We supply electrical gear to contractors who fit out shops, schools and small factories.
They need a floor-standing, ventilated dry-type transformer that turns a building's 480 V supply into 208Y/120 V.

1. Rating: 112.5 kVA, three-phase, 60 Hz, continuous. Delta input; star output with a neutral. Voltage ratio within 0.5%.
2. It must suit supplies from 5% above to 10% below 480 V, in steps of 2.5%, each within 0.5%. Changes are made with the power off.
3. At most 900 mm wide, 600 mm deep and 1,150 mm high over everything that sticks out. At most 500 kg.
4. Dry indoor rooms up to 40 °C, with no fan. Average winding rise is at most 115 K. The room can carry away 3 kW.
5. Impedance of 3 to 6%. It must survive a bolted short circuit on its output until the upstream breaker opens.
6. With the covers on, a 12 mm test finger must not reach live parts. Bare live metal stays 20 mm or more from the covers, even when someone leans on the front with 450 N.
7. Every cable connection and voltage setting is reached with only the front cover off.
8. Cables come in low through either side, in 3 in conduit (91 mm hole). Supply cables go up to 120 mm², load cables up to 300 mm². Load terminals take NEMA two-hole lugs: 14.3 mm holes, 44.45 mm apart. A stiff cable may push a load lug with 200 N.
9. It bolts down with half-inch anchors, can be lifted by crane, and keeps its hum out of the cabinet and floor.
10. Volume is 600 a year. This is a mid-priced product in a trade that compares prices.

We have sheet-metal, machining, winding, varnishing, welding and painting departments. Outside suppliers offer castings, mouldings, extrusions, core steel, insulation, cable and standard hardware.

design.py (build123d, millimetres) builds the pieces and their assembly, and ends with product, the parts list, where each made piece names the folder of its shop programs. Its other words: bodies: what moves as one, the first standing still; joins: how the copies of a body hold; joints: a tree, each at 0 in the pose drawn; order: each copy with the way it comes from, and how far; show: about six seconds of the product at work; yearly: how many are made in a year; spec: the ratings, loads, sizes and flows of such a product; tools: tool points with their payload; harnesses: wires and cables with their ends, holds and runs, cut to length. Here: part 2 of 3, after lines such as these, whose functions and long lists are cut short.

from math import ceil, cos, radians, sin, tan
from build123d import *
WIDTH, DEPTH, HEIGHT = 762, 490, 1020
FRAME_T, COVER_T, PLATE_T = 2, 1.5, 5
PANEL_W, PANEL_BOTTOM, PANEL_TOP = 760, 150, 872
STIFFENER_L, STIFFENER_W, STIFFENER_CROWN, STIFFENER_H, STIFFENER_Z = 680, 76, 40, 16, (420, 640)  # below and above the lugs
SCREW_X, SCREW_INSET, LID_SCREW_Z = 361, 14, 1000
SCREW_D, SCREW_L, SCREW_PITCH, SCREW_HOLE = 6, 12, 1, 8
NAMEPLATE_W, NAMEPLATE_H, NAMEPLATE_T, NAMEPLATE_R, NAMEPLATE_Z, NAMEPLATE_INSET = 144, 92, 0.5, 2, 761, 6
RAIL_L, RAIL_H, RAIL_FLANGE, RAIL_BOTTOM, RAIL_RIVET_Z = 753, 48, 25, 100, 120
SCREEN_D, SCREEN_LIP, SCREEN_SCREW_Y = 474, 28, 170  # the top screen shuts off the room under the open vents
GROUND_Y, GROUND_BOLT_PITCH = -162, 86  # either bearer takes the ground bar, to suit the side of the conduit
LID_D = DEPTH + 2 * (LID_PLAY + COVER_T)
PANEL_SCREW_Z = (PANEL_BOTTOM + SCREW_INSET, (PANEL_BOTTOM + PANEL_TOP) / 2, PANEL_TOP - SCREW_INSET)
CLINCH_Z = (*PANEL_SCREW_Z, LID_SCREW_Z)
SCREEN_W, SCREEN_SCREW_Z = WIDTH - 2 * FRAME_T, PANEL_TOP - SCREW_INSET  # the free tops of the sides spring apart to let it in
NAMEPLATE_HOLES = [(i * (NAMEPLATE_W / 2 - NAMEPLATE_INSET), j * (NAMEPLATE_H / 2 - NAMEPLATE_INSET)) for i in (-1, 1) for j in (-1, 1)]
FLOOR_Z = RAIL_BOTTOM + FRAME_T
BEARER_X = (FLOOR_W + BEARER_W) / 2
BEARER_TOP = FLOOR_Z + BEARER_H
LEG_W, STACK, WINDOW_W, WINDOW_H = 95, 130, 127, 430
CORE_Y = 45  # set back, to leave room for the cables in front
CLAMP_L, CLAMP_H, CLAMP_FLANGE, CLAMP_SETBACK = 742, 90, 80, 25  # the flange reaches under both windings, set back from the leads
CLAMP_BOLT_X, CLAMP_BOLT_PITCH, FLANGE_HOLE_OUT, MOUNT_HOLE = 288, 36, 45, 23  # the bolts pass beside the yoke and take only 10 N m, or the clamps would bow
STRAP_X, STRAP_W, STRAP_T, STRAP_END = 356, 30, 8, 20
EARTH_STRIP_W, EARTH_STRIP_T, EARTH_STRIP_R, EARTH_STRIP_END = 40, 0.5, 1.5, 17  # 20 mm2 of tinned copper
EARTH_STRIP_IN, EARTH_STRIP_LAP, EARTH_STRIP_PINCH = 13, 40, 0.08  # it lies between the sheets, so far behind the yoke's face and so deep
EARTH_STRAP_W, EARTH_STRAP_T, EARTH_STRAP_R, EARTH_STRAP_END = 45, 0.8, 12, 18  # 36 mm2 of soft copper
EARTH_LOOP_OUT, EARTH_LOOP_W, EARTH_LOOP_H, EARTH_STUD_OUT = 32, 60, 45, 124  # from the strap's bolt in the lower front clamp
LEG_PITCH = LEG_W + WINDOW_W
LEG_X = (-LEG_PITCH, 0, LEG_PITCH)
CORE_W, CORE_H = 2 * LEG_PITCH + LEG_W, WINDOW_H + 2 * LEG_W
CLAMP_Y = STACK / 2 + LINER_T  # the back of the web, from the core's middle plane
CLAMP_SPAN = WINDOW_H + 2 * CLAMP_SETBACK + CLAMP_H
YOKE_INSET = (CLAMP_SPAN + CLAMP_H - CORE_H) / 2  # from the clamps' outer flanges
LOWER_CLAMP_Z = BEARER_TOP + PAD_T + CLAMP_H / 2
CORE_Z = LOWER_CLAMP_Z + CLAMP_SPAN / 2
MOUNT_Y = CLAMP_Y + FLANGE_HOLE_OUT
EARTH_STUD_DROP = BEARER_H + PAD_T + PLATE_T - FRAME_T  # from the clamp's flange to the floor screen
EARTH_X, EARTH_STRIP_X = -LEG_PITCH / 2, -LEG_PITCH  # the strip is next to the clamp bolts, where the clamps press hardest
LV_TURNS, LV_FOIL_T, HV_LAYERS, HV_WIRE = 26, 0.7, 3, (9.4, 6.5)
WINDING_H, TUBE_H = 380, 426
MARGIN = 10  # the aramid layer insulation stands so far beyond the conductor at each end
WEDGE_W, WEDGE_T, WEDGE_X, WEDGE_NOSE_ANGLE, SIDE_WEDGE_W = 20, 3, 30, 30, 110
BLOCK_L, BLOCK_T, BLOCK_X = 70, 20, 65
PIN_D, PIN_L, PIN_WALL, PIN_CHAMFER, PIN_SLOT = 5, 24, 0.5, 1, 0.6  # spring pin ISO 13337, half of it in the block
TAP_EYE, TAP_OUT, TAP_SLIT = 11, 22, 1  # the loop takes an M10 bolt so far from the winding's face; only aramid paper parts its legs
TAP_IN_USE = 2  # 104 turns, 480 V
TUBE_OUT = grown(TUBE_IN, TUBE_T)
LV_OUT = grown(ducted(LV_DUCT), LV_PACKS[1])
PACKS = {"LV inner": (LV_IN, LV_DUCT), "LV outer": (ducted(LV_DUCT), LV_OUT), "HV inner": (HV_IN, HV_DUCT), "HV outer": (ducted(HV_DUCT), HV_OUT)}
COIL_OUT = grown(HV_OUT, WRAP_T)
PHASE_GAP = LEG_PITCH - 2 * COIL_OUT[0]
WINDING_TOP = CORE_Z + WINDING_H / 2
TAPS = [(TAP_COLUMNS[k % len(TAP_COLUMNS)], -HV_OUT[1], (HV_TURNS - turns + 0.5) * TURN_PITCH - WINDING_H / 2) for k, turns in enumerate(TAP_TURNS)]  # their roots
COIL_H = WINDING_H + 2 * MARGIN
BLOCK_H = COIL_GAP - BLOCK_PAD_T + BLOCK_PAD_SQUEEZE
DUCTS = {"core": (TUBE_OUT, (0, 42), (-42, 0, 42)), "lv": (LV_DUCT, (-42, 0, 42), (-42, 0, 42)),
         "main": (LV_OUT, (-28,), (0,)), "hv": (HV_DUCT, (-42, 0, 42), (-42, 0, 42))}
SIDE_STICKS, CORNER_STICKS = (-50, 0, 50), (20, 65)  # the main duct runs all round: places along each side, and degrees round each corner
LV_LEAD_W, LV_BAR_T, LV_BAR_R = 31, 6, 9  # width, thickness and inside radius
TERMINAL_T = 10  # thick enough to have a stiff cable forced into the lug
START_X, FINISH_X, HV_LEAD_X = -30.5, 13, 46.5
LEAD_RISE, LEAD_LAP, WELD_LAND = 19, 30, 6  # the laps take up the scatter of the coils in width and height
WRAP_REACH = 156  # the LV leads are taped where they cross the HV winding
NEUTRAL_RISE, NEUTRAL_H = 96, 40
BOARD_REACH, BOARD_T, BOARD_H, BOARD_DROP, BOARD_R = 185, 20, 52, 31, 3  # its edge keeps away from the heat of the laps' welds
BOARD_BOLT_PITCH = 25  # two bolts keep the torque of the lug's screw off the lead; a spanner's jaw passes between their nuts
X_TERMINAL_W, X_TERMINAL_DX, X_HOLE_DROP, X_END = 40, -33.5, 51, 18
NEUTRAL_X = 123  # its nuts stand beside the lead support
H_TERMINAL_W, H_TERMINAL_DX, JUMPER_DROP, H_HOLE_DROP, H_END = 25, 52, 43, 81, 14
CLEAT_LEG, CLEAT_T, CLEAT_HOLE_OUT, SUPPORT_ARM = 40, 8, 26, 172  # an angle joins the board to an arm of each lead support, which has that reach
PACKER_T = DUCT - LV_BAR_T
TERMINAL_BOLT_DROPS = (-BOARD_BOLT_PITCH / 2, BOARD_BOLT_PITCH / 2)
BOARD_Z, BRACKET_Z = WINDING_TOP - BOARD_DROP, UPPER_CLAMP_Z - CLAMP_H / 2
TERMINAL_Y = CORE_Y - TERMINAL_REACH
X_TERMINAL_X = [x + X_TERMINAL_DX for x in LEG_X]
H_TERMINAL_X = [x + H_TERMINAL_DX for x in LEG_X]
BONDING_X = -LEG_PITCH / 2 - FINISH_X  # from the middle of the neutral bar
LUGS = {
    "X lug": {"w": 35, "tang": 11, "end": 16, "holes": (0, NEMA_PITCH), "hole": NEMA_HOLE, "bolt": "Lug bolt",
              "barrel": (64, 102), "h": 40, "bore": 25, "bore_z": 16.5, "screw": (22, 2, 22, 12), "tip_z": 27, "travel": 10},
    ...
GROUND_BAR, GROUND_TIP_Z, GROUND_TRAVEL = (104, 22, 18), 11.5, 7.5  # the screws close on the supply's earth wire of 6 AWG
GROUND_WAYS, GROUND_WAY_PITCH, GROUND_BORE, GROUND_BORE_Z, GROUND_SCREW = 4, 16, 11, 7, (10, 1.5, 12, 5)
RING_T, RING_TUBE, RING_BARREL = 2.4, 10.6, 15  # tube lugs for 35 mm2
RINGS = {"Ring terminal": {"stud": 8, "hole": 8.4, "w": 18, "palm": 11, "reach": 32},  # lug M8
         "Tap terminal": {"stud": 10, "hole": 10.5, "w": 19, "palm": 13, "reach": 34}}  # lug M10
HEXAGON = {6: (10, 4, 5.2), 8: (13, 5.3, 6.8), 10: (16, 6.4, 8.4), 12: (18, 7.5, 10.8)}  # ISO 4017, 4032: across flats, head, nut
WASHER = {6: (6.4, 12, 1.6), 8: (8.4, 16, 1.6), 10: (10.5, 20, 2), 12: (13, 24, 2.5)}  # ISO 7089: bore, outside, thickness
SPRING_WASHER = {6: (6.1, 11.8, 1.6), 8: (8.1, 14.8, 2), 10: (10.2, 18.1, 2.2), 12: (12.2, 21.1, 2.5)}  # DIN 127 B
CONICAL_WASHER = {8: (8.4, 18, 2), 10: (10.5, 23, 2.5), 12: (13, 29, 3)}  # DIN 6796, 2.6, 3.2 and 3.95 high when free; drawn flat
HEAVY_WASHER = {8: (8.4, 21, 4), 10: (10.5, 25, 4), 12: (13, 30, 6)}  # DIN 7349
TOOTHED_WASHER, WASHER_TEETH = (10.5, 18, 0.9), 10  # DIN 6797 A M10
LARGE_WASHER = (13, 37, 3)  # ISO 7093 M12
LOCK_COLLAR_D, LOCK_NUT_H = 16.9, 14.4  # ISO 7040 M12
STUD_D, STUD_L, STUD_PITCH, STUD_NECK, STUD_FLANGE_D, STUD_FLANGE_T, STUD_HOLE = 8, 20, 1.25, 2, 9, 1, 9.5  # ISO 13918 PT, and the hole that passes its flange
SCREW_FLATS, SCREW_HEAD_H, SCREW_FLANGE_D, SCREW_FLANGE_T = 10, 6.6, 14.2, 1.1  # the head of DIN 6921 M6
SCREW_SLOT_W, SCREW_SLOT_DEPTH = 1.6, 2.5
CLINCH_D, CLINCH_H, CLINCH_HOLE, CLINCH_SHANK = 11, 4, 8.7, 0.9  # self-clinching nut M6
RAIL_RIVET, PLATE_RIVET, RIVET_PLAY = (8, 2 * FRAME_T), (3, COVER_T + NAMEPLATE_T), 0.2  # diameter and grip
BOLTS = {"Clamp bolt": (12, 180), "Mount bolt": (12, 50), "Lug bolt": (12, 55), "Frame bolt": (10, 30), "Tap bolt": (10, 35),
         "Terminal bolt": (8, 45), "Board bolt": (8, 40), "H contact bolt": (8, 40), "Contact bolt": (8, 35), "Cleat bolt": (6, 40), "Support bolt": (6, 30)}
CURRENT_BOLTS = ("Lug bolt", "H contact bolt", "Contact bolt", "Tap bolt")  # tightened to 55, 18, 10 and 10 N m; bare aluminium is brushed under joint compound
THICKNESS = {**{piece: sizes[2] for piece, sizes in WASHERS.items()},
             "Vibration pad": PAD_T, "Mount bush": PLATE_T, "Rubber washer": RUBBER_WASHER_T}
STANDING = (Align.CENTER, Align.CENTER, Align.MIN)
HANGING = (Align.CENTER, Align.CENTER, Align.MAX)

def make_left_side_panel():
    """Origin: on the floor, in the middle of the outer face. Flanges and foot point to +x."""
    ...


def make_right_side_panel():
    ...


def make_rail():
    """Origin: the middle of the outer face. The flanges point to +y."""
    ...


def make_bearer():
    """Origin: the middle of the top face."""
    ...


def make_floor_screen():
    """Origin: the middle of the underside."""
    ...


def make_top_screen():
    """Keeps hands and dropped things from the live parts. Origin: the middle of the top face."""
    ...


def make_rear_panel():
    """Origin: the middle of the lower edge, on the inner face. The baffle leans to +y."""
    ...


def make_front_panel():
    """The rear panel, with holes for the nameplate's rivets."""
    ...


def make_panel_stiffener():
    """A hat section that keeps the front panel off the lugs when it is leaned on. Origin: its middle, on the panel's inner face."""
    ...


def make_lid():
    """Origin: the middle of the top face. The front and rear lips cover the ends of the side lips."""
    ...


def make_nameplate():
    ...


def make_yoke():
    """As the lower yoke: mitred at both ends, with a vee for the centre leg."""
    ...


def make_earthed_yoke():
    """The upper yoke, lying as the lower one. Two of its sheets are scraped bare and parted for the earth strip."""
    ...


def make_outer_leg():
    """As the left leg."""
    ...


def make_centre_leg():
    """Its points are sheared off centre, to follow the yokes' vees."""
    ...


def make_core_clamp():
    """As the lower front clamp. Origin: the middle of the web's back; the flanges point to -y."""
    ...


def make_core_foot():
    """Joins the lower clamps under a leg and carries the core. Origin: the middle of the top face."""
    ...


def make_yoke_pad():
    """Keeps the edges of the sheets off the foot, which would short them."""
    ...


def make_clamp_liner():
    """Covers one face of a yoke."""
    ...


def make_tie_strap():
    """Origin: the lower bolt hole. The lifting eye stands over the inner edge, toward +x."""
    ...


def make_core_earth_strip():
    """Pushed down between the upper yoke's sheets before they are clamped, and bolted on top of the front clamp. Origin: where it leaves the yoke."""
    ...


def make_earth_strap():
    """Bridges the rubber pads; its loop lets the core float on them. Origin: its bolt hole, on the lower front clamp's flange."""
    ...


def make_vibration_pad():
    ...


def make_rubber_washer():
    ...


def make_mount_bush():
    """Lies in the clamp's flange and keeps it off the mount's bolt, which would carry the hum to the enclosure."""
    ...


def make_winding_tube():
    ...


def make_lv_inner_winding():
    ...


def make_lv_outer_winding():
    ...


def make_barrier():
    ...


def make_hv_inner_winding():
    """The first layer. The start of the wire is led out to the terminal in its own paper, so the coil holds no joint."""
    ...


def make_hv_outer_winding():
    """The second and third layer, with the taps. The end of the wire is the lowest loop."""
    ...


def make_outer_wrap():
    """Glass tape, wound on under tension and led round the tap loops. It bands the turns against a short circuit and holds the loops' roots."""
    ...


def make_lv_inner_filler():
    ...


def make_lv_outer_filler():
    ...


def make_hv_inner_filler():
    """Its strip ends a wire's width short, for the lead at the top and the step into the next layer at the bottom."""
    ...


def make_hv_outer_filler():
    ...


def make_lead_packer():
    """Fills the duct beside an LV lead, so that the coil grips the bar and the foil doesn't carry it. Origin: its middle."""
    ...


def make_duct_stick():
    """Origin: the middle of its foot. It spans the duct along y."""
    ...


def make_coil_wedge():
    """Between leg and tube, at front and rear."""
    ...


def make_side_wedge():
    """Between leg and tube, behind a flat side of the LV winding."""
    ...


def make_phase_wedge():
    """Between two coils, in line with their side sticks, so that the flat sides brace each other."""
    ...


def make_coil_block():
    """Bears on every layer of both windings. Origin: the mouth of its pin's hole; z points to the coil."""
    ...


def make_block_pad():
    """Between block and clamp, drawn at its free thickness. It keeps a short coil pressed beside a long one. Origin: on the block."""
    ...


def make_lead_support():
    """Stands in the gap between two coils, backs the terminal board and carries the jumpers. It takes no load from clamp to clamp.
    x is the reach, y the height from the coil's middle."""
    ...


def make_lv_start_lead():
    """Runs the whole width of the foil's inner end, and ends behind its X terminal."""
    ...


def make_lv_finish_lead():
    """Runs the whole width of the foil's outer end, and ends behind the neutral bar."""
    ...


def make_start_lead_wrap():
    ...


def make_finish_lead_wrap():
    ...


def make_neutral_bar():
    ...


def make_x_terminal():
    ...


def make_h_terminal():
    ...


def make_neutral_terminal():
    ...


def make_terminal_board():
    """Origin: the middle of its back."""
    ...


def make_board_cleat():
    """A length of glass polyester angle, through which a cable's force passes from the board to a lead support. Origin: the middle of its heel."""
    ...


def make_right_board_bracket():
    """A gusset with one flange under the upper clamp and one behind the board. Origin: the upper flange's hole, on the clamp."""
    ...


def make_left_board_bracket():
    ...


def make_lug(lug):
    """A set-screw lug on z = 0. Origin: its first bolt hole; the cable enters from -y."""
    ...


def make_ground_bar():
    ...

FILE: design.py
def make_set_screw(d, pitch, length, key):
    with BuildPart() as screw:
        Cylinder(d / 2, length, align=HANGING)
        chamfer(screw.edges().filter_by(GeomType.CIRCLE), pitch / 2)
        with BuildSketch():
            RegularPolygon(key / 2, 6, major_radius=False)
        extrude(amount=-length / 2, mode=Mode.SUBTRACT)
    return screw.part


def make_ring_terminal(lug):
    """As crimped, its barrel full of strands. The palm lies on z = 0; the cable leaves along +x."""
    barrel = Plane.YZ.offset(lug["reach"] - RING_BARREL)
    with BuildPart() as ring:
        with BuildSketch():
            Circle(lug["w"] / 2)
            Rectangle(lug["palm"] + 0.1, lug["w"], align=(Align.MIN, Align.CENTER))
            Circle(lug["hole"] / 2, mode=Mode.SUBTRACT)
        extrude(amount=RING_T)
        with BuildSketch(Plane.YZ.offset(lug["palm"])):  # the flat palm opens into the tube
            with Locations((0, RING_T / 2)):
                RectangleRounded(lug["w"], RING_T, RING_T / 5)
        with BuildSketch(barrel):
            with Locations((0, RING_TUBE / 2)):
                RectangleRounded(RING_TUBE, RING_TUBE, RING_TUBE / 2 - 0.02)
        loft()
        with BuildSketch(barrel):
            with Locations((0, RING_TUBE / 2)):
                Circle(RING_TUBE / 2)
        extrude(amount=RING_BARREL)
    return ring.part


def make_hexagon(flats, height):
    """A head or nut blank on z = 0, its top corners turned off at 30 degrees."""
    with BuildPart() as hexagon:
        with BuildSketch():
            RegularPolygon(flats / 2, 6, major_radius=False)
        extrude(amount=height)
        Cone(0.475 * flats + height * tan(radians(60)), 0.475 * flats, height, align=STANDING, mode=Mode.INTERSECT)
    return hexagon.part


def make_bolt(d, length):
    with BuildPart() as bolt:
        Cylinder(d / 2, length, align=HANGING)
        chamfer(bolt.edges().sort_by(Axis.Z)[0], 0.6)
        add(make_hexagon(*HEXAGON[d][:2]))
    return bolt.part


def make_cover_screw():
    with BuildPart() as screw:
        Cylinder(SCREW_D / 2, SCREW_L, align=HANGING)
        chamfer(screw.edges().sort_by(Axis.Z)[0], 0.7 * SCREW_PITCH)
        add(make_hexagon(SCREW_FLATS, SCREW_HEAD_H))
        Cylinder(SCREW_FLANGE_D / 2, SCREW_FLANGE_T, align=STANDING)  # without the serrations under it
        with Locations((0, 0, SCREW_FLANGE_T)):
            Cone(SCREW_FLANGE_D / 2, 0.475 * SCREW_FLATS, SCREW_FLANGE_T, align=STANDING)
        with Locations((0, 0, SCREW_HEAD_H)):
            Box(SCREW_SLOT_W, SCREW_FLANGE_D, SCREW_SLOT_DEPTH, align=HANGING, mode=Mode.SUBTRACT)
    return screw.part


def make_earth_stud():
    """As welded, with its flange on z = 0."""
    with BuildPart() as stud:
        Cylinder(STUD_D / 2, STUD_L, align=STANDING)
        chamfer(stud.edges().sort_by(Axis.Z)[-1], 0.6 * STUD_PITCH)
        Cylinder(STUD_FLANGE_D / 2, STUD_FLANGE_T, align=STANDING)
    return stud.part


def make_nut(d):
    with BuildPart() as nut:
        add(make_hexagon(HEXAGON[d][0], HEXAGON[d][2]))
        Hole(d / 2)
    return nut.part


def make_clinch_nut():
    """As pressed in, with its shoulder on z = 0."""
    with BuildPart() as nut:
        Cylinder(CLINCH_D / 2, CLINCH_H, align=STANDING)
        Cylinder(CLINCH_HOLE / 2, CLINCH_SHANK, align=HANGING)  # without the knurl and the groove that the sheet flows into
        Hole(SCREW_D / 2)
    return nut.part


def make_lock_nut():
    with BuildPart() as nut:
        Cylinder(LOCK_COLLAR_D / 2, LOCK_NUT_H, align=STANDING)
        fillet(nut.edges().sort_by(Axis.Z)[-1], 1.2)
        add(make_hexagon(HEXAGON[12][0], HEXAGON[12][2]))
        Hole(12 / 2)
    return nut.part


def make_washer(bore, outside, thickness):
    with BuildPart() as washer:
        Cylinder(outside / 2, thickness, align=STANDING)
        Hole(bore / 2)
    return washer.part


def make_spring_washer(bore, outside, thickness):
    """Pressed flat."""
    with BuildPart() as washer:
        add(make_washer(bore, outside, thickness))
        with Locations(Location((outside / 2, 0, thickness / 2), (30, 0, 0))):  # the slanting split
            Box(outside / 2, thickness / 4, 4 * thickness, mode=Mode.SUBTRACT)
    return washer.part


def make_toothed_washer(bore, outside, thickness):
    """Pressed flat."""
    with BuildPart() as washer:
        add(make_washer(bore, outside, thickness))
        with PolarLocations(outside / 2, WASHER_TEETH):
            Box((outside - bore) / 2, 2 * thickness, thickness, align=STANDING, mode=Mode.SUBTRACT)
    return washer.part


def make_spring_pin():
    """As driven in, from z = 0 downward."""
    with BuildPart() as pin:
        Cylinder(PIN_D / 2, PIN_L, align=HANGING)
        chamfer(pin.edges().filter_by(GeomType.CIRCLE), PIN_CHAMFER, PIN_WALL / 2)
        Hole(PIN_D / 2 - PIN_WALL)
        with Locations((0, -PIN_D / 2)):
            Box(PIN_SLOT, PIN_D, PIN_L, align=HANGING, mode=Mode.SUBTRACT)
    return pin.part


def make_rivet(d, grip):
    """As set, with a round head on each side of the grip."""
    rim, crown = 0.875 * d, 0.6 * d
    with BuildPart() as rivet:
        with BuildSketch(Plane.XZ):
            with BuildLine():
                TangentArc((0, crown), (rim, 0), tangent=(1, 0))
                Polyline((rim, 0), (d / 2, 0), (d / 2, -grip), (rim, -grip))
                TangentArc((0, -grip - crown), (rim, -grip), tangent=(1, 0))
                Line((0, -grip - crown), (0, crown))
            make_face()
        revolve(axis=Axis.Z)
    return rivet.part


# Where each copy stands

RIGHT, LEFT, REAR, FRONT, UP, DOWN = (Vector(way) for way in ((1, 0, 0), (-1, 0, 0), (0, 1, 0), (0, -1, 0), (0, 0, 1), (0, 0, -1)))
PLACES = {}


def put(piece, at, up=UP, along=None):
    """Adds a copy with its origin at a point, its z along up and its x along a way, and gives its name."""
    PLACES.setdefault(piece, []).append(Plane(at, x_dir=RIGHT if along is None else along, z_dir=up).location)
    return f"{piece}-{len(PLACES[piece])}"


def point_on(copy, *point):
    """Where a point of a piece lies on one of its copies."""
    piece, _, number = copy.rpartition("-")
    return (PLACES[piece][int(number) - 1] * Pos(*point)).position


def copies(piece, part):
    return [place * part for place in PLACES[piece]]


def stacked(at, way, *pieces):
    """Copies that lie on each other along a way, from a point on a face."""
    names, at = [], Vector(at)
    for piece in pieces:
        names.append(put(piece, at, way, UP if way.X else RIGHT))
        at += way * THICKNESS.get(piece, 0)
    return names


def bolted(bolt, at, out, grip, bonds=False):
    """A through bolt with its head on the face at a point: washers and bolt, then washers and nut behind.
    Where current passes, conical washers keep up the pressure as the aluminium heats and cools, and heavy washers spread it.
    Where the bolt bonds painted steel to earth, the lap is masked bare and toothed washers cut the paint under head and nut."""
    d, back = BOLTS[bolt][0], Vector(at) - out * grip
    if bolt in CURRENT_BOLTS:
        under_head = under_nut = [f"Heavy washer M{d}", f"Conical washer M{d}"]
    elif bonds:
        under_head = under_nut = ["Toothed lock washer"]
    else:
        under_head, under_nut = [f"Washer M{d}"], [f"Washer M{d}", f"Spring washer M{d}"]
    return stacked(at, out, *under_head, bolt) + stacked(back, -out, *under_nut, f"Nut M{d}")


def step(what, way, travel, *further):
    """A step of the order, with its moves from the place outward."""
    return {"put": [what] if isinstance(what, str) else list(what), "path": [way * travel, *further]}


def bolting(sets, out, *further, behind=20):
    """The steps that fit like through bolts."""
    rows, pieces = list(zip(*sets)), [copy.rpartition("-")[0] for copy in sets[0]]
    k = next(k for k, piece in enumerate(pieces) if piece in BOLTS)
    return [*[step(row, out, 10, *further) for row in rows[:k]], step(rows[k], out, BOLTS[pieces[k]][1] + 10, *further),
            *[step(row, -out, behind, *further) for row in rows[k + 1:]]]


# Enclosure
FACES = {"front": (FRONT, RIGHT), "rear": (REAR, LEFT)}  # the way out, and the way of a piece's x on that face
ENDS = {"left": LEFT, "right": RIGHT}
sides = [put("Left side panel", LEFT * WIDTH / 2), put("Right side panel", RIGHT * WIDTH / 2)]
clinch_nuts = [{face: [put("Clinch nut", out * (DEPTH / 2 - FRAME_T) + (x, 0, z), -out) for z in CLINCH_Z] for face, (out, _) in FACES.items()} for x in (-SCREW_X, SCREW_X)]
rails = [put("Rail", out * (DEPTH / 2 - FRAME_T) + UP * (RAIL_BOTTOM + RAIL_H / 2), along=along) for out, along in FACES.values()]
rail_rivets = {face: [put("Rail rivet", out * DEPTH / 2 + (x, 0, RAIL_RIVET_Z), out) for x in (-SCREW_X, SCREW_X)] for face, (out, _) in FACES.items()}
bearers = [put("Bearer", (x, 0, BEARER_TOP)) for x in (-BEARER_X, BEARER_X)]
floor_screen = put("Floor screen", (0, 0, FLOOR_Z))
panels = {face: put(f"{face.capitalize()} panel", out * DEPTH / 2 + UP * PANEL_BOTTOM, along=along) for face, (out, along) in FACES.items()}
panel_screws = {face: [put("Cover screw", out * (DEPTH / 2 + COVER_T) + (x, 0, z), out) for x in (-SCREW_X, SCREW_X) for z in PANEL_SCREW_Z] for face, (out, _) in FACES.items()}
lid = put("Lid", (0, 0, HEIGHT))
lid_screws = {face: [put("Cover screw", out * LID_D / 2 + (x, 0, LID_SCREW_Z), out) for x in (-SCREW_X, SCREW_X)] for face, (out, _) in FACES.items()}
top_screen = put("Top screen", (0, 0, PANEL_TOP))
SCREEN_FIXINGS = [(0, y, SCREEN_SCREW_Z) for y in (-SCREEN_SCREW_Y, SCREEN_SCREW_Y)]
screen_nuts = {end: [put("Clinch nut", out * (SCREEN_W / 2 - COVER_T) + at, -out, REAR) for at in SCREEN_FIXINGS] for end, out in ENDS.items()}
screen_screws = {end: [put("Cover screw", out * WIDTH / 2 + at, out, REAR) for at in SCREEN_FIXINGS] for end, out in ENDS.items()}
stiffeners = [put("Panel stiffener", (0, -DEPTH / 2, z)) for z in STIFFENER_Z]
nameplate = put("Nameplate", (0, -DEPTH / 2 - COVER_T, NAMEPLATE_Z), FRONT)
plate_rivets = [put("Nameplate rivet", point_on(nameplate, x, y, NAMEPLATE_T), FRONT) for x, y in NAMEPLATE_HOLES]
ground_bar = put("Ground bar", (-BEARER_X, GROUND_Y, BEARER_TOP), along=REAR)
GROUND_WAY_X = [(k - (GROUND_WAYS - 1) / 2) * GROUND_WAY_PITCH for k in range(GROUND_WAYS)]
ground_screws = [put("Ground bar screw", point_on(ground_bar, x, 0, GROUND_TIP_Z + GROUND_SCREW[2])) for x in GROUND_WAY_X]
ground_bolts = [bolted("Terminal bolt", point_on(ground_bar, way * GROUND_BOLT_PITCH / 2, 0, GROUND_BAR[2]), UP, GROUND_BAR[2] + PLATE_T) for way in (-1, 1)]

# Core and clamping
CORE = Vector(0, CORE_Y, CORE_Z)
LEVELS = {"lower": DOWN, "upper": UP}
yokes = {level: put(piece, CORE + way * (CORE_H - LEG_W) / 2, -way) for piece, (level, way) in zip(("Yoke", "Earthed yoke"), LEVELS.items())}
legs = [put("Outer leg", CORE + LEFT * LEG_PITCH), put("Centre leg", CORE), put("Outer leg", CORE + RIGHT * LEG_PITCH, along=LEFT)]
liners, clamps, blocks, block_pads, block_pins, clamp_bolts = {}, {}, {}, {}, {}, {}
for level, way in LEVELS.items():
    for face, (out, _) in FACES.items():
        liners[level, face] = put("Clamp liner", CORE + way * (CORE_H - LEG_W) / 2 + out * STACK / 2, out, way.cross(out))
        clamps[level, face] = put("Core clamp", CORE + way * CLAMP_SPAN / 2 + out * CLAMP_Y, -way, out.cross(way))
        seats = [CORE + way * (COIL_H / 2 + BLOCK_H) + out * MOUNT_Y + RIGHT * (x + dx) for x in LEG_X for dx in (-BLOCK_X, BLOCK_X)]
        blocks[level, face] = [put("Coil block", at, -way, out) for at in seats]
        block_pads[level, face] = [put("Block pad", at, way, out) for at in seats]
        block_pins[level, face] = [put("Block pin", at + way * PIN_L / 2, way, out) for at in seats]
    clamp_bolts[level] = [bolted("Clamp bolt", point_on(clamps[level, "front"], i * CLAMP_BOLT_X, -PLATE_T, j * CLAMP_BOLT_PITCH / 2), FRONT, 2 * (CLAMP_Y + PLATE_T)) for i in (-1, 1) for j in (-1, 1)]
straps, strap_bolts = {"left": [], "right": []}, {}
for face, (out, _) in FACES.items():
    for end, inward in (("left", RIGHT), ("right", LEFT)):
        normal = inward.cross(UP)
        straps[end].append(put("Tie strap", CORE + DOWN * CLAMP_SPAN / 2 - inward * STRAP_X + out * (CLAMP_Y - STRAP_T / 2) - normal * STRAP_T / 2, normal, inward))
    strap_bolts[face] = [bolted("Frame bolt", point_on(clamps[level, face], x, -PLATE_T, 0), out, PLATE_T + STRAP_T, bonds=True) for level in LEVELS for x in (-STRAP_X, STRAP_X)]
feet = [put("Core foot", (x, CORE_Y, LOWER_CLAMP_Z - CLAMP_H / 2)) for x in LEG_X]
yoke_pads = [put("Yoke pad", point_on(foot)) for foot in feet]
foot_bolts = {face: [bolted("Frame bolt", point_on(foot, 0, 0, PLATE_T) + out * MOUNT_Y, UP, 2 * PLATE_T, bonds=True) for foot in feet] for face, (out, _) in FACES.items()}

# Mounts: the clamp's flange floats between pad, bush and rubber washer
MOUNTS = [Vector(x, CORE_Y + y, BEARER_TOP) for y in (-MOUNT_Y, MOUNT_Y) for x in (-BEARER_X, BEARER_X)]
pads, bushes, rubber_washers, mount_washers, mount_bolts = zip(*[stacked(at, UP, "Vibration pad", "Mount bush", "Rubber washer", "Large washer", "Mount bolt") for at in MOUNTS])
under_washers, mount_nuts = zip(*[stacked(at + DOWN * PLATE_T, DOWN, "Washer M12", "Lock nut") for at in MOUNTS])

# Earthing: strip and strap lie on bare steel, and the first washer on the stud clears its flange
earth_strip = put("Core earth strip", CORE + (EARTH_STRIP_X, EARTH_STRIP_IN - STACK / 2, CORE_H / 2))
strip_bolt = bolted("Frame bolt", CORE + (EARTH_STRIP_X, -MOUNT_Y, CORE_H / 2 + YOKE_INSET + EARTH_STRIP_T), UP, EARTH_STRIP_T + PLATE_T)
earth_strap = put("Earth strap", point_on(clamps["lower", "front"], EARTH_X, -FLANGE_HOLE_OUT, PLATE_T - CLAMP_H / 2))
earth_bolt = bolted("Frame bolt", point_on(earth_strap, 0, 0, EARTH_STRAP_T), UP, EARTH_STRAP_T + PLATE_T)
earth_stud = put("Earth stud", point_on(earth_strap, 0, -EARTH_STUD_OUT, -EARTH_STUD_DROP))
earth_stud_stack = stacked(point_on(earth_stud, 0, 0, EARTH_STRAP_T), UP, "Washer M10", "Washer M8", "Spring washer M8", "Nut M8")


def put_stick(at, out):
    return put("Duct stick", at, along=out.cross(UP))


def put_coil(x):
    """The copies of one coil, by their jobs."""
    middle, top = CORE + RIGHT * x, CORE + (x, 0, WINDING_H / 2)
    coil = {job: put(piece, middle) for job, piece in (("tube", "Winding tube"), ("barrier", "Barrier"), ("wrap", "Outer wrap"))}
    for pack in PACKS:
        coil[pack] = put(f"{pack} winding", middle)
        coil[pack, "fillers"] = {level: put(f"{pack} filler", middle + way * (WINDING_H + MARGIN) / 2) for level, way in LEVELS.items()}
    for duct, (ring, *rows) in DUCTS.items():
        coil[duct, "sticks"] = [put_stick(middle + RIGHT * dx + out * ring[1], out) for out, row in zip((FRONT, REAR), rows) for dx in row]
    half_width, reach, radius = LV_OUT
    for side in ENDS.values():
        coil["main", "sticks"] += [put_stick(middle + side * half_width + REAR * y, side) for y in SIDE_STICKS]
        for face in (FRONT, REAR):
            corner = middle + side * (half_width - radius) + face * (reach - radius)
            ways = [face * cos(radians(angle)) + side * sin(radians(angle)) for angle in CORNER_STICKS]
            coil["main", "sticks"] += [put_stick(corner + out * radius, out) for out in ways]
    coil["start"] = put("LV start lead", top + RIGHT * START_X)
    coil["finish"] = put("LV finish lead", top + RIGHT * FINISH_X)
    coil["packers"] = {end: put("Lead packer", middle + RIGHT * dx + FRONT * (back + PACKER_T / 2))
                       for end, dx, back in (("start", START_X, TUBE_OUT[1]), ("finish", FINISH_X, LV_OUT[1] + LV_BAR_T))}
    coil["wraps"] = {end: put(f"{end.capitalize()} lead wrap", point_on(coil[end], 0, -WRAP_REACH, LEAD_RISE + LV_BAR_T / 2), REAR) for end in ("start", "finish")}
    coil["wedges"] = [put("Coil wedge", middle + RIGHT * dx + out * STACK / 2, out, along) for out, along in FACES.values() for dx in (-WEDGE_X, WEDGE_X)]
    coil["wedges"] += [put("Side wedge", middle + out * LEG_W / 2, out, UP.cross(out)) for out in ENDS.values()]
    return coil


def put_lug(piece, at, bar_t):
    """A lug on the front of a bar, with its set screw and bolts."""
    sizes = LUGS[piece]
    body = put(piece, at, FRONT)
    screw = put(f"{piece} screw", point_on(body, 0, -sum(sizes["barrel"]) / 2, sizes["tip_z"] + sizes["screw"][2]), FRONT)
    bolts = [bolted(sizes["bolt"], point_on(body, 0, -y, sizes["tang"]), FRONT, sizes["tang"] + bar_t) for y in sizes["holes"]]
    return {"sizes": sizes, "body": body, "screw": screw, "bolts": bolts}


coils = [put_coil(x) for x in LEG_X]
PHASE_GAPS = [CORE + RIGHT * (x - COIL_OUT[0]) for x in LEG_X[1:]]  # on the coil to the right of each
phase_wedges = [[put("Phase wedge", at + REAR * y, LEFT, FRONT) for y in SIDE_STICKS] for at in PHASE_GAPS]
supports = [put("Lead support", at, LEFT, FRONT) for at in PHASE_GAPS]
cleats = [put("Board cleat", out * COIL_OUT[0] + (0, CORE_Y - BOARD_REACH, BOARD_Z), REAR.cross(out), -out) for out in ENDS.values()]
support_bolts = [[bolted("Support bolt", point_on(cleat, CLEAT_T, CLEAT_HOLE_OUT, drop), -out, CLEAT_T + PHASE_GAP) for drop in TERMINAL_BOLT_DROPS]
                 for cleat, out in zip(cleats, ENDS.values())]

# Terminal board. From the left: X1, H1, X2, H2, X0, X3, H3
brackets = [put(f"{hand} board bracket", (x, CORE_Y - MOUNT_Y, BRACKET_Z)) for hand, x in (("Left", -BEARER_X), ("Right", BEARER_X))]
bracket_bolts = [bolted("Frame bolt", point_on(copy, 0, 0, PLATE_T), UP, 2 * PLATE_T, bonds=True) for copy in brackets]
board = put("Terminal board", (0, CORE_Y - BOARD_REACH, BOARD_Z), FRONT)
board_bolts = [bolted("Board bolt", point_on(board, i * BEARER_X, j * BOARD_BOLT_PITCH / 2, BOARD_T), FRONT, BOARD_T + PLATE_T) for i in (-1, 1) for j in (-1, 1)]
cleat_bolts = [bolted("Cleat bolt", point_on(cleat, CLEAT_HOLE_OUT, -BOARD_T, drop), FRONT, BOARD_T + CLEAT_T) for cleat in cleats for drop in TERMINAL_BOLT_DROPS]
neutral_bar = put("Neutral bar", (FINISH_X, TERMINAL_Y + LV_BAR_T / 2, WINDING_TOP + NEUTRAL_RISE + NEUTRAL_H / 2))
neutral_terminal = put("Neutral terminal", (NEUTRAL_X, TERMINAL_Y, BOARD_Z))
x_terminals = [put("X terminal", (x, TERMINAL_Y, BOARD_Z)) for x in X_TERMINAL_X]
h_terminals = [put("H terminal", (x, TERMINAL_Y, BOARD_Z)) for x in H_TERMINAL_X]
terminal_bolts = [bolted("Terminal bolt", point_on(copy, 0, -TERMINAL_T, -drop), FRONT, TERMINAL_T + BOARD_T)
                  for copy in (neutral_terminal, *x_terminals, *h_terminals) for drop in TERMINAL_BOLT_DROPS]
lugs = {
    **{f"X{k}": put_lug("X lug", point_on(copy, 0, -TERMINAL_T, -X_HOLE_DROP), TERMINAL_T) for k, copy in enumerate([neutral_terminal, *x_terminals])},
    **{f"H{k}": put_lug("H lug", point_on(copy, 0, -TERMINAL_T, -H_HOLE_DROP), TERMINAL_T) for k, copy in enumerate(h_terminals, 1)},
    "bonding": put_lug("Bonding lug", point_on(neutral_bar, BONDING_X, -LV_BAR_T / 2, 0), LV_BAR_T),
}

# Ring terminals: behind each H terminal, away from the installer's cables, and on each tap in use
LINE_SLANT, TAP_SLANT = radians(30), radians(30)  # they lead each jumper past the lug's nuts and the taps beside it
h_rings = [put("Ring terminal", point_on(copy, 0, 0, -JUMPER_DROP), REAR, (way * sin(LINE_SLANT), 0, -cos(LINE_SLANT))) for copy, way in zip(h_terminals, (1, 1, -1))]
h_ring_bolts = [bolted("H contact bolt", point_on(copy, 0, -TERMINAL_T, -JUMPER_DROP), FRONT, TERMINAL_T + RING_T) for copy in h_terminals]
tap_rings = [put("Tap terminal", point_on(coil["HV outer"], *TAPS[TAP_IN_USE]) + (0, -TAP_OUT, HV_WIRE[0] / 2), UP, (-cos(TAP_SLANT), -sin(TAP_SLANT), 0))
             for coil in coils]
tap_bolts = [bolted("Tap bolt", point_on(copy, 0, 0, RING_T), UP, RING_T + HV_WIRE[0]) for copy in tap_rings]


if __name__ == "__main__":
    assembly = Compound(children=[
        *copies("Left side panel", make_left_side_panel()),  # Left side panel
        *copies("Right side panel", make_right_side_panel()),  # Right side panel
        *copies("Rail", make_rail()),  # Rail
        *copies("Bearer", make_bearer()),  # Bearer
        *copies("Floor screen", make_floor_screen()),  # Floor screen
        *copies("Top screen", make_top_screen()),  # Top screen
        *copies("Front panel", make_front_panel()),  # Front panel
        *copies("Rear panel", make_rear_panel()),  # Rear panel
        *copies("Panel stiffener", make_panel_stiffener()),  # Panel stiffener
        *copies("Lid", make_lid()),  # Lid
        *copies("Nameplate", make_nameplate()),  # Nameplate
        *copies("Yoke", make_yoke()),  # Yoke
        *copies("Earthed yoke", make_earthed_yoke()),  # Earthed yoke
        *copies("Outer leg", make_outer_leg()),  # Outer leg
        *copies("Centre leg", make_centre_leg()),  # Centre leg
        *copies("Core clamp", make_core_clamp()),  # Core clamp
        *copies("Core foot", make_core_foot()),  # Core foot
        *copies("Yoke pad", make_yoke_pad()),  # Yoke pad
        *copies("Clamp liner", make_clamp_liner()),  # Clamp liner
        *copies("Tie strap", make_tie_strap()),  # Tie strap
        *copies("Core earth strip", make_core_earth_strip()),  # Core earth strip
        *copies("Earth strap", make_earth_strap()),  # Earth strap
        *copies("Vibration pad", make_vibration_pad()),  # Vibration pad
        *copies("Rubber washer", make_rubber_washer()),  # Rubber washer

        *copies("Mount bush", make_mount_bush()),  # Mount bush
        *copies("Winding tube", make_winding_tube()),  # Winding tube
        *copies("LV inner winding", make_lv_inner_winding()),  # LV inner winding
        *copies("LV outer winding", make_lv_outer_winding()),  # LV outer winding
        *copies("Barrier", make_barrier()),  # Barrier
        *copies("HV inner winding", make_hv_inner_winding()),  # HV inner winding
        *copies("HV outer winding", make_hv_outer_winding()),  # HV outer winding
        *copies("Outer wrap", make_outer_wrap()),  # Outer wrap
        *copies("LV inner filler", make_lv_inner_filler()),  # LV inner filler
        *copies("LV outer filler", make_lv_outer_filler()),  # LV outer filler
        *copies("HV inner filler", make_hv_inner_filler()),  # HV inner filler
        *copies("HV outer filler", make_hv_outer_filler()),  # HV outer filler
        *copies("Lead packer", make_lead_packer()),  # Lead packer
        *copies("Duct stick", make_duct_stick()),  # Duct stick
        *copies("Coil wedge", make_coil_wedge()),  # Coil wedge
        *copies("Side wedge", make_side_wedge()),  # Side wedge
        *copies("Phase wedge", make_phase_wedge()),  # Phase wedge
        *copies("Coil block", make_coil_block()),  # Coil block
        *copies("Block pad", make_block_pad()),  # Block pad
        *copies("Lead support", make_lead_support()),  # Lead support
        *copies("LV start lead", make_lv_start_lead()),  # LV start lead
        *copies("LV finish lead", make_lv_finish_lead()),  # LV finish lead
        *copies("Start lead wrap", make_start_lead_wrap()),  # Start lead wrap
        *copies("Finish lead wrap", make_finish_lead_wrap()),  # Finish lead wrap
        *copies("Neutral bar", make_neutral_bar()),  # Neutral bar
        *copies("Neutral terminal", make_neutral_terminal()),  # Neutral terminal
        *copies("X terminal", make_x_terminal()),  # X terminal
        *copies("H terminal", make_h_terminal()),  # H terminal
        *copies("Terminal board", make_terminal_board()),  # Terminal board
        *copies("Board cleat", make_board_cleat()),  # Board cleat
        *copies("Left board bracket", make_left_board_bracket()),  # Left board bracket
        *copies("Right board bracket", make_right_board_bracket()),  # Right board bracket
        *copies("X lug", make_lug(LUGS["X lug"])),  # X lug
        *copies("X lug screw", make_set_screw(*LUGS["X lug"]["screw"])),  # X lug screw
        *copies("H lug", make_lug(LUGS["H lug"])),  # H lug
        *copies("H lug screw", make_set_screw(*LUGS["H lug"]["screw"])),  # H lug screw
        *copies("Bonding lug", make_lug(LUGS["Bonding lug"])),  # Bonding lug
        *copies("Bonding lug screw", make_set_screw(*LUGS["Bonding lug"]["screw"])),  # Bonding lug screw
        *copies("Ground bar", make_ground_bar()),  # Ground bar
        *copies("Ground bar screw", make_set_screw(*GROUND_SCREW)),  # Ground bar screw
        *copies("Ring terminal", make_ring_terminal(RINGS["Ring terminal"])),  # Ring terminal
        *copies("Tap terminal", make_ring_terminal(RINGS["Tap terminal"])),  # Tap terminal
        *copies("Block pin", make_spring_pin()),  # Block pin
        *copies("Earth stud", make_earth_stud()),  # Earth stud
        *copies("Cover screw", make_cover_screw()),  # Cover screw
        *copies("Clinch nut", make_clinch_nut()),  # Clinch nut
        *copies("Rail rivet", make_rivet(*RAIL_RIVET)),  # Rail rivet
        *copies("Nameplate rivet", make_rivet(*PLATE_RIVET)),  # Nameplate rivet
        *copies("Clamp bolt", make_bolt(*BOLTS["Clamp bolt"])),  # Clamp bolt
        *copies("Mount bolt", make_bolt(*BOLTS["Mount bolt"])),  # Mount bolt
        *copies("Lug bolt", make_bolt(*BOLTS["Lug bolt"])),  # Lug bolt
        *copies("Frame bolt", make_bolt(*BOLTS["Frame bolt"])),  # Frame bolt
        *copies("Terminal bolt", make_bolt(*BOLTS["Terminal bolt"])),  # Terminal bolt
        *copies("Board bolt", make_bolt(*BOLTS["Board bolt"])),  # Board bolt
        *copies("H contact bolt", make_bolt(*BOLTS["H contact bolt"])),  # H contact bolt
        *copies("Contact bolt", make_bolt(*BOLTS["Contact bolt"])),  # Contact bolt
        *copies("Tap bolt", make_bolt(*BOLTS["Tap bolt"])),  # Tap bolt
        *copies("Cleat bolt", make_bolt(*BOLTS["Cleat bolt"])),  # Cleat bolt
        *copies("Support bolt", make_bolt(*BOLTS["Support bolt"])),  # Support bolt
        *copies("Nut M6", make_nut(6)),  # Nut M6
        *copies("Nut M8", make_nut(8)),  # Nut M8
        *copies("Nut M10", make_nut(10)),  # Nut M10
        *copies("Nut M12", make_nut(12)),  # Nut M12
        *copies("Lock nut", make_lock_nut()),  # Lock nut
        *copies("Washer M6", make_washer(*WASHER[6])),  # Washer M6
        *copies("Washer M8", make_washer(*WASHER[8])),  # Washer M8
        *copies("Washer M10", make_washer(*WASHER[10])),  # Washer M10
        *copies("Washer M12", make_washer(*WASHER[12])),  # Washer M12
        *copies("Large washer", make_washer(*LARGE_WASHER)),  # Large washer
        *copies("Toothed lock washer", make_toothed_washer(*TOOTHED_WASHER)),  # Toothed lock washer
        *copies("Spring washer M6", make_spring_washer(*SPRING_WASHER[6])),  # Spring washer M6
        *copies("Spring washer M8", make_spring_washer(*SPRING_WASHER[8])),  # Spring washer M8
        *copies("Spring washer M10", make_spring_washer(*SPRING_WASHER[10])),  # Spring washer M10
        *copies("Spring washer M12", make_spring_washer(*SPRING_WASHER[12])),  # Spring washer M12
        *copies("Conical washer M8", make_washer(*CONICAL_WASHER[8])),  # Conical washer M8
        *copies("Conical washer M10", make_washer(*CONICAL_WASHER[10])),  # Conical washer M10
        *copies("Conical washer M12", make_washer(*CONICAL_WASHER[12])),  # Conical washer M12
        *copies("Heavy washer M8", make_washer(*HEAVY_WASHER[8])),  # Heavy washer M8
        *copies("Heavy washer M10", make_washer(*HEAVY_WASHER[10])),  # Heavy washer M10
        *copies("Heavy washer M12", make_washer(*HEAVY_WASHER[12])),  # Heavy washer M12
    ])



GREY, BLACK, RED, CREAM, AMBER = "#777e83 paint", "#2e2c2a paint", "#b8321e plastic", "#e4d6ac paint", "#c08a3e paint"
CORE_STEEL = "grain-oriented electrical steel"
MADE = {
    "Left side panel": ("steel DC01", GREY), "Right side panel": ("steel DC01", GREY),
    "Rail": ("steel DC01", GREY), "Bearer": ("mild steel S235", GREY), "Floor screen": ("steel DC01", GREY), "Top screen": ("steel DC01", GREY), "Panel stiffener": ("steel DC01", GREY),
    "Front panel": ("steel DC01", GREY), "Rear panel": ("steel DC01", GREY), "Lid": ("steel DC01", GREY), "Nameplate": ("aluminium 5052-H32", "#35373a paint"),
    **{stack: (CORE_STEEL, "#55585c paint") for stack in ("Yoke", "Earthed yoke", "Outer leg", "Centre leg")},
    "Core clamp": ("mild steel S235", BLACK), "Core foot": ("mild steel S235", BLACK), "Tie strap": ("mild steel S235", BLACK),
    "Left board bracket": ("mild steel S235", BLACK), "Right board bracket": ("mild steel S235", BLACK),
    "Clamp liner": ("aramid paper", "#cdb27c plastic"), "Yoke pad": ("GPO-3 laminate", RED),
    "Core earth strip": ("copper ETP", "tin"), "Earth strap": ("copper ETP", "tin"),
    "Vibration pad": ("rubber CR", "black rubber"), "Rubber washer": ("rubber CR", "black rubber"), "Mount bush": ("rubber CR", "black rubber"),
    "Winding tube": ("insulation winding", AMBER), "Barrier": ("insulation winding", AMBER), "Outer wrap": ("insulation winding", CREAM),
    **{f"{pack} filler": ("insulation winding", AMBER) for pack in PACKS},
    "Start lead wrap": ("insulation winding", CREAM), "Finish lead wrap": ("insulation winding", CREAM),
    **{f"{pack} winding": ("aluminium winding", CREAM) for pack in PACKS},
    "Duct stick": ("pultruded GRP", "#d9d4c0 plastic"), "Board cleat": ("pultruded GRP", "#d9d4c0 plastic"), "Lead packer": ("GPO-3 laminate", RED),
    "Coil wedge": ("GPO-3 laminate", RED), "Side wedge": ("GPO-3 laminate", RED), "Phase wedge": ("GPO-3 laminate", RED),
    "Coil block": ("GPO-3 laminate", RED), "Block pad": ("silicone", "grey rubber"), "Lead support": ("GPO-3 laminate", RED), "Terminal board": ("GPO-3 laminate", RED),
    "LV start lead": ("aluminium 1350", "aluminium"), "LV finish lead": ("aluminium 1350", "aluminium"), "Neutral bar": ("aluminium 1350", "tin"),
    "Neutral terminal": ("aluminium 1350", "tin"), "X terminal": ("aluminium 1350", "tin"), "H terminal": ("aluminium 1350", "tin"),
}


def thread(male, d, pitch, start, end):
    return {"male": male, "d": d, "pitch": pitch, "from": start, "to": end}


def connector(piece, name, screw, seats, grams):
    """A bought connector and its set screws. Each seat runs from the connector's top down to its bore."""
    d, pitch, length, _ = screw
    unit = {"bought": name, "material": "aluminium 6061-T6", "finish": "tin"}
    return {piece: {**unit, "grams": grams[0], "threads": [thread(False, d, pitch, *seat) for seat in seats]},
            f"{piece} screw": {**unit, "grams": grams[1], "threads": [thread(True, d, pitch, [0, 0, 0], [0, 0, -length])]}}


def cable_lug(piece, name, grams):
    lug = LUGS[piece]
    return connector(piece, name, lug["screw"], [[[0, -sum(lug["barrel"]) / 2, z] for z in (lug["h"], lug["bore_z"])]], grams)


PIECES = {
    **{piece: {"folder": piece.lower().replace(" ", "_"), "material": material, "finish": finish} for piece, (material, finish) in MADE.items()},
    **cable_lug("X lug", "set-screw cable lug 600 kcmil, NEMA two-hole, 600 V 420 A", (155, 18)),
    **cable_lug("H lug", "set-screw cable lug 250 kcmil, two holes at 1 in, 600 V 255 A", (50, 5)),
    **cable_lug("Bonding lug", "set-screw cable lug 2/0 AWG, one hole, 600 V 175 A", (21, 2)),
    **connector("Ground bar", "ground bar, four ways for 6 to 1/0 AWG", GROUND_SCREW, [[[x, 0, GROUND_BAR[2]], [x, 0, GROUND_BORE_Z]] for x in GROUND_WAY_X], (77, 2)),
    **{piece: {"bought": f"crimped tube lug 35 mm2, M{lug['stud']}", "material": "copper, tinned", "finish": "tin", "grams": grams} for (piece, lug), grams in zip(RINGS.items(), (11.1, 12))},
    "Block pin": {"bought": "slotted spring pin ISO 13337 5 x 24, light duty, 10.4 kN", "material": "spring steel", "finish": "oiled spring steel", "grams": 1.241},
    "Earth stud": {"bought": "weld stud M8 x 20, ISO 13918 PT, steel 4.8, copper plated", "material": "mild steel S235", "finish": "copper plated steel", "grams": 6.6,
                   "threads": [thread(True, STUD_D, STUD_PITCH, [0, 0, STUD_NECK], [0, 0, STUD_L])]},
    "Cover screw": {"bought": "slotted hex flange bolt M6 x 12, serrated, class 8.8, zinc plated", "material": "steel, class 8.8", "finish": "zinc steel", "grams": 7,
                    "threads": [thread(True, SCREW_D, SCREW_PITCH, [0, 0, -COVER_T], [0, 0, -SCREW_L])]},
    "Clinch nut": {"bought": f"CLINCH M{SCREW_D}"},
    "Rail rivet": {"bought": "RIVET {:g}x{:g}".format(*RAIL_RIVET), "finish": GREY},
    "Nameplate rivet": {"bought": "RIVET {:g}x{:g}".format(*PLATE_RIVET), "finish": "aluminium"},
    **{bolt: {"bought": f"ISO4017 M{d}x{length}"} for bolt, (d, length) in BOLTS.items()},
    **{f"Nut M{d}": {"bought": f"ISO4032 M{d}"} for d in HEXAGON},
    **{f"Washer M{d}": {"bought": f"ISO7089 M{d}"} for d in WASHER},
    **{f"Spring washer M{d}": {"bought": f"spring lock washer M{d}, DIN 127 B, {bore} x {outside} x {t}", "material": "zinc steel", "finish": "zinc steel", "grams": grams}
       for (d, (bore, outside, t)), grams in zip(SPRING_WASHER.items(), (0.8, 1.6, 2.6, 4))},
    **{f"Conical washer M{d}": {"bought": f"conical spring washer M{d}, DIN 6796, {bore} x {outside} x {t}", "material": "spring steel", "finish": "zinc steel", "grams": grams}
       for (d, (bore, outside, t)), grams in zip(CONICAL_WASHER.items(), (3.1, 6.5, 12.4))},
    **{f"Heavy washer M{d}": {"bought": f"heavy plain washer M{d}, DIN 7349, {bore} x {outside} x {t}", "material": "mild steel", "finish": "zinc steel", "grams": grams}
       for (d, (bore, outside, t)), grams in zip(HEAVY_WASHER.items(), (9.1, 12.7, 27))},
    "Toothed lock washer": {"bought": "toothed lock washer M10, DIN 6797 A", "material": "spring steel", "finish": "zinc steel", "grams": 1},
    "Lock nut": {"bought": "ISO7040 M12"},
    "Large washer": {"bought": "large or penny washer ISO7093 M12, 37 x 3, zinc steel", "material": "mild steel", "finish": "zinc steel", "grams": 22.2},
}

# Joins. The frame is MIG welded, the stiffeners spot welded, the stud set with a stud gun, and the leads TIG welded to their terminals.
# The LV leads are cold pressure welded to the flat, free ends of the foil on the winder's table, so no heat comes into a coil.

JOINS = [
    *[[nut, side, "press"] for side, nuts in zip(sides, clinch_nuts) for row in nuts.values() for nut in row],
    *[[nut, top_screen, "press"] for row in screen_nuts.values() for nut in row],
    *[[stiffener, panels["front"], "weld"] for stiffener in stiffeners],
    *[[bearer, side, "weld"] for bearer, side in zip(bearers, sides)],
    *[[part, rail, "weld"] for part in (*bearers, floor_screen) for rail in rails],
    *[[floor_screen, bearer, "weld"] for bearer in bearers],
    [earth_stud, floor_screen, "weld"],
    *[[pad, part, "glue"] for pad, foot in zip(yoke_pads, feet) for part in (foot, yokes["lower"])],
    *[[leg, yoke, "glue"] for leg in legs for yoke in yokes.values()],
    *[[liner, yokes[level], "glue"] for (level, _), liner in liners.items()],
    *[[pin, block, "press"] for where, row in blocks.items() for pin, block in zip(block_pins[where], row)],
    *[[block, coils[k // 2][pack, "fillers"][level], "glue"] for (level, _), row in blocks.items() for k, block in enumerate(row) for pack in PACKS],
    *[[part, coil["wrap"], "glue"] for k, support in enumerate(supports) for part in (support, *phase_wedges[k]) for coil in coils[k:k + 2]],
    [neutral_terminal, neutral_bar, "weld"],
]
for coil, leg, x_terminal, h_terminal in zip(coils, legs, x_terminals, h_terminals):
    for duct, walls in zip(DUCTS, (("tube", "LV inner"), ("LV inner", "LV outer"), ("LV outer", "barrier"), ("HV inner", "HV outer"))):
        JOINS += [[stick, coil[wall], "glue"] for stick in coil[duct, "sticks"] for wall in walls]
    JOINS += [[filler, coil[pack], "glue"] for pack in PACKS for filler in coil[pack, "fillers"].values()]
    JOINS += [[coil[inner], coil[outer], "glue"] for inner, outer in (("LV inner", "LV outer"), ("barrier", "HV inner"), ("HV inner", "HV outer"), ("HV outer", "wrap"))]
    JOINS += [[wedge, wall, "glue"] for wedge in coil["wedges"] for wall in (leg, coil["tube"])]
    for end, pack, wall in (("start", "LV inner", "tube"), ("finish", "LV outer", "barrier")):
        JOINS += [[coil[end], coil[pack], "weld"], [coil["wraps"][end], coil[end], "glue"], *[[coil["packers"][end], coil[part], "glue"] for part in (end, wall)]]
    JOINS += [[x_terminal, coil["start"], "weld"], [neutral_bar, coil["finish"], "weld"], [h_terminal, coil["HV inner"], "weld"]]

# What is worked by hand, with the supply off. The covers have no hinges: once their screws are out, the lid is lifted,
# the panels are drawn clear of the flanges, and the front one is stood on its edge on the floor beside the unit.

SCREW_AWAY, PANEL_AWAY, LID_AWAY = 95, 75, 250
UNSCREWED = 360 * SCREW_AWAY / SCREW_PITCH
COVERS = {
    "front panel": ([panels["front"], *stiffeners, nameplate, *plate_rivets], panel_screws["front"],
                    {"type": "turn-slide", "at": [(PANEL_BOTTOM - PANEL_W) / 2, -DEPTH / 2, PANEL_BOTTOM / 2], "axis": FRONT, "range": {"slide": [0, PANEL_AWAY], "turn": [0, 90]},
                     "after": {"front panel.slide": PANEL_AWAY}, "holds_by": [panels["front"], sides[0]]}),
    "rear panel": ([panels["rear"]], panel_screws["rear"], {"type": "slide", "at": point_on(panels["rear"]), "axis": REAR, "range": [0, PANEL_AWAY]}),
    "lid": ([lid], lid_screws["front"] + lid_screws["rear"], {"type": "slide", "at": point_on(lid), "axis": UP, "range": [0, LID_AWAY], "holds_by": "hand"}),
}
BODIES, JOINTS, UNDONE = {"frame": []}, [], {}
for cover, (parts, screws, motion) in COVERS.items():
    BODIES[cover] = parts
    UNDONE[cover] = {f"{cover} screw {k}": UNSCREWED for k in range(1, len(screws) + 1)}
    JOINTS.append({"name": cover, "on": "frame", "moves": cover, **motion, "after": {**UNDONE[cover], **motion.get("after", {})}, "comes_out": True})
    for name, screw in zip(UNDONE[cover], screws):
        BODIES[name] = [screw]
        JOINTS.append({"name": name, "type": "screw", "on": "frame", "moves": name, "at": point_on(screw), "axis": point_on(screw, 0, 0, 1) - point_on(screw),
                       "pitch": SCREW_PITCH, "range": [0, UNSCREWED], "comes_out": True})
SET_SCREWS = [(f"{terminal} lug screw", lug["screw"], REAR, lug["sizes"]["screw"][1], lug["sizes"]["travel"]) for terminal, lug in lugs.items()]
SET_SCREWS += [(f"ground bar screw {k}", screw, DOWN, GROUND_SCREW[1], GROUND_TRAVEL) for k, screw in enumerate(ground_screws, 1)]
CLOSED = {}
for name, screw, inward, pitch, travel in SET_SCREWS:
    BODIES[name], CLOSED[name] = [screw], 360 * travel / pitch
    JOINTS.append({"name": name, "type": "screw", "on": "frame", "moves": name, "at": point_on(screw), "axis": inward, "pitch": pitch, "range": [0, CLOSED[name]]})


# Order of assembly. It has no steps for the finishes: core and coils are dipped and baked once clamped, with their contact faces masked,
# and the frame is powder coated once welded and riveted

def wound(*parts):
    return {"put": list(parts), "in_place": "wound"}


def laced(stack):
    """Laid in book by book, in turn with the stacks that it laps."""
    return {"put": [stack], "in_place": "laced"}


def coil_steps(coil):
    """A coil grows on its tube, on the winder's mandrel: each row of sticks is taped onto what is there, and the next pack is wound over it.
    The start lead is on the foil before the first turn is wound, and the finish lead before the last is laid down."""
    fillers = {pack: wound(*coil[pack, "fillers"].values()) for pack in PACKS}
    return [
        {"put": [coil["tube"]]},
        step([*coil["core", "sticks"], coil["packers"]["start"]], DOWN, WINDOW_H), step(coil["start"], FRONT, 40),
        fillers["LV inner"], wound(coil["LV inner"]),
        step(coil["lv", "sticks"], DOWN, WINDOW_H),
        fillers["LV outer"], wound(coil["LV outer"]), step(coil["finish"], FRONT, 100),
        step([*coil["main", "sticks"], coil["packers"]["finish"]], DOWN, WINDOW_H),
        wound(coil["barrier"]),
        fillers["HV inner"], wound(coil["HV inner"]),
        step(coil["hv", "sticks"], DOWN, WINDOW_H),
        fillers["HV outer"], wound(coil["HV outer"]),
        wound(coil["wrap"], *coil["wraps"].values()),
    ]


def block_groups():
    """Each block gets its pin and its pad on the bench."""
    return [{"group": block.lower(), "steps": [{"put": [block]}, step(pin, LEVELS[level], PIN_L), step(pad, LEVELS[level], PIN_L)]}
            for (level, face), row in blocks.items() for block, pin, pad in zip(row, block_pins[level, face], block_pads[level, face])]


def block_step(level, travel):
    return step([f"@{block.lower()}" for face in FACES for block in blocks[level, face]], UP, travel)


def lug_steps(*terminals):
    """The lugs, then their bolts row by row from the top, as the spanner comes from below."""
    row = [lugs[terminal] for terminal in terminals]
    return [*[step([lug["body"], lug["screw"]], FRONT, 60) for lug in row],
            *[each for bolts in zip(*[lug["bolts"] for lug in row]) for each in bolting(bolts, FRONT, behind=27)]]


TERMINAL_STEPS = [  # on the bench; the leads are dressed to the terminals and welded, over a chill block, only when the board is bolted in its place
    {"put": [neutral_terminal]}, step(neutral_bar, REAR, 30), step(board, REAR, 30), step(x_terminals + h_terminals, FRONT, 30),
    *bolting(terminal_bolts, FRONT),
]
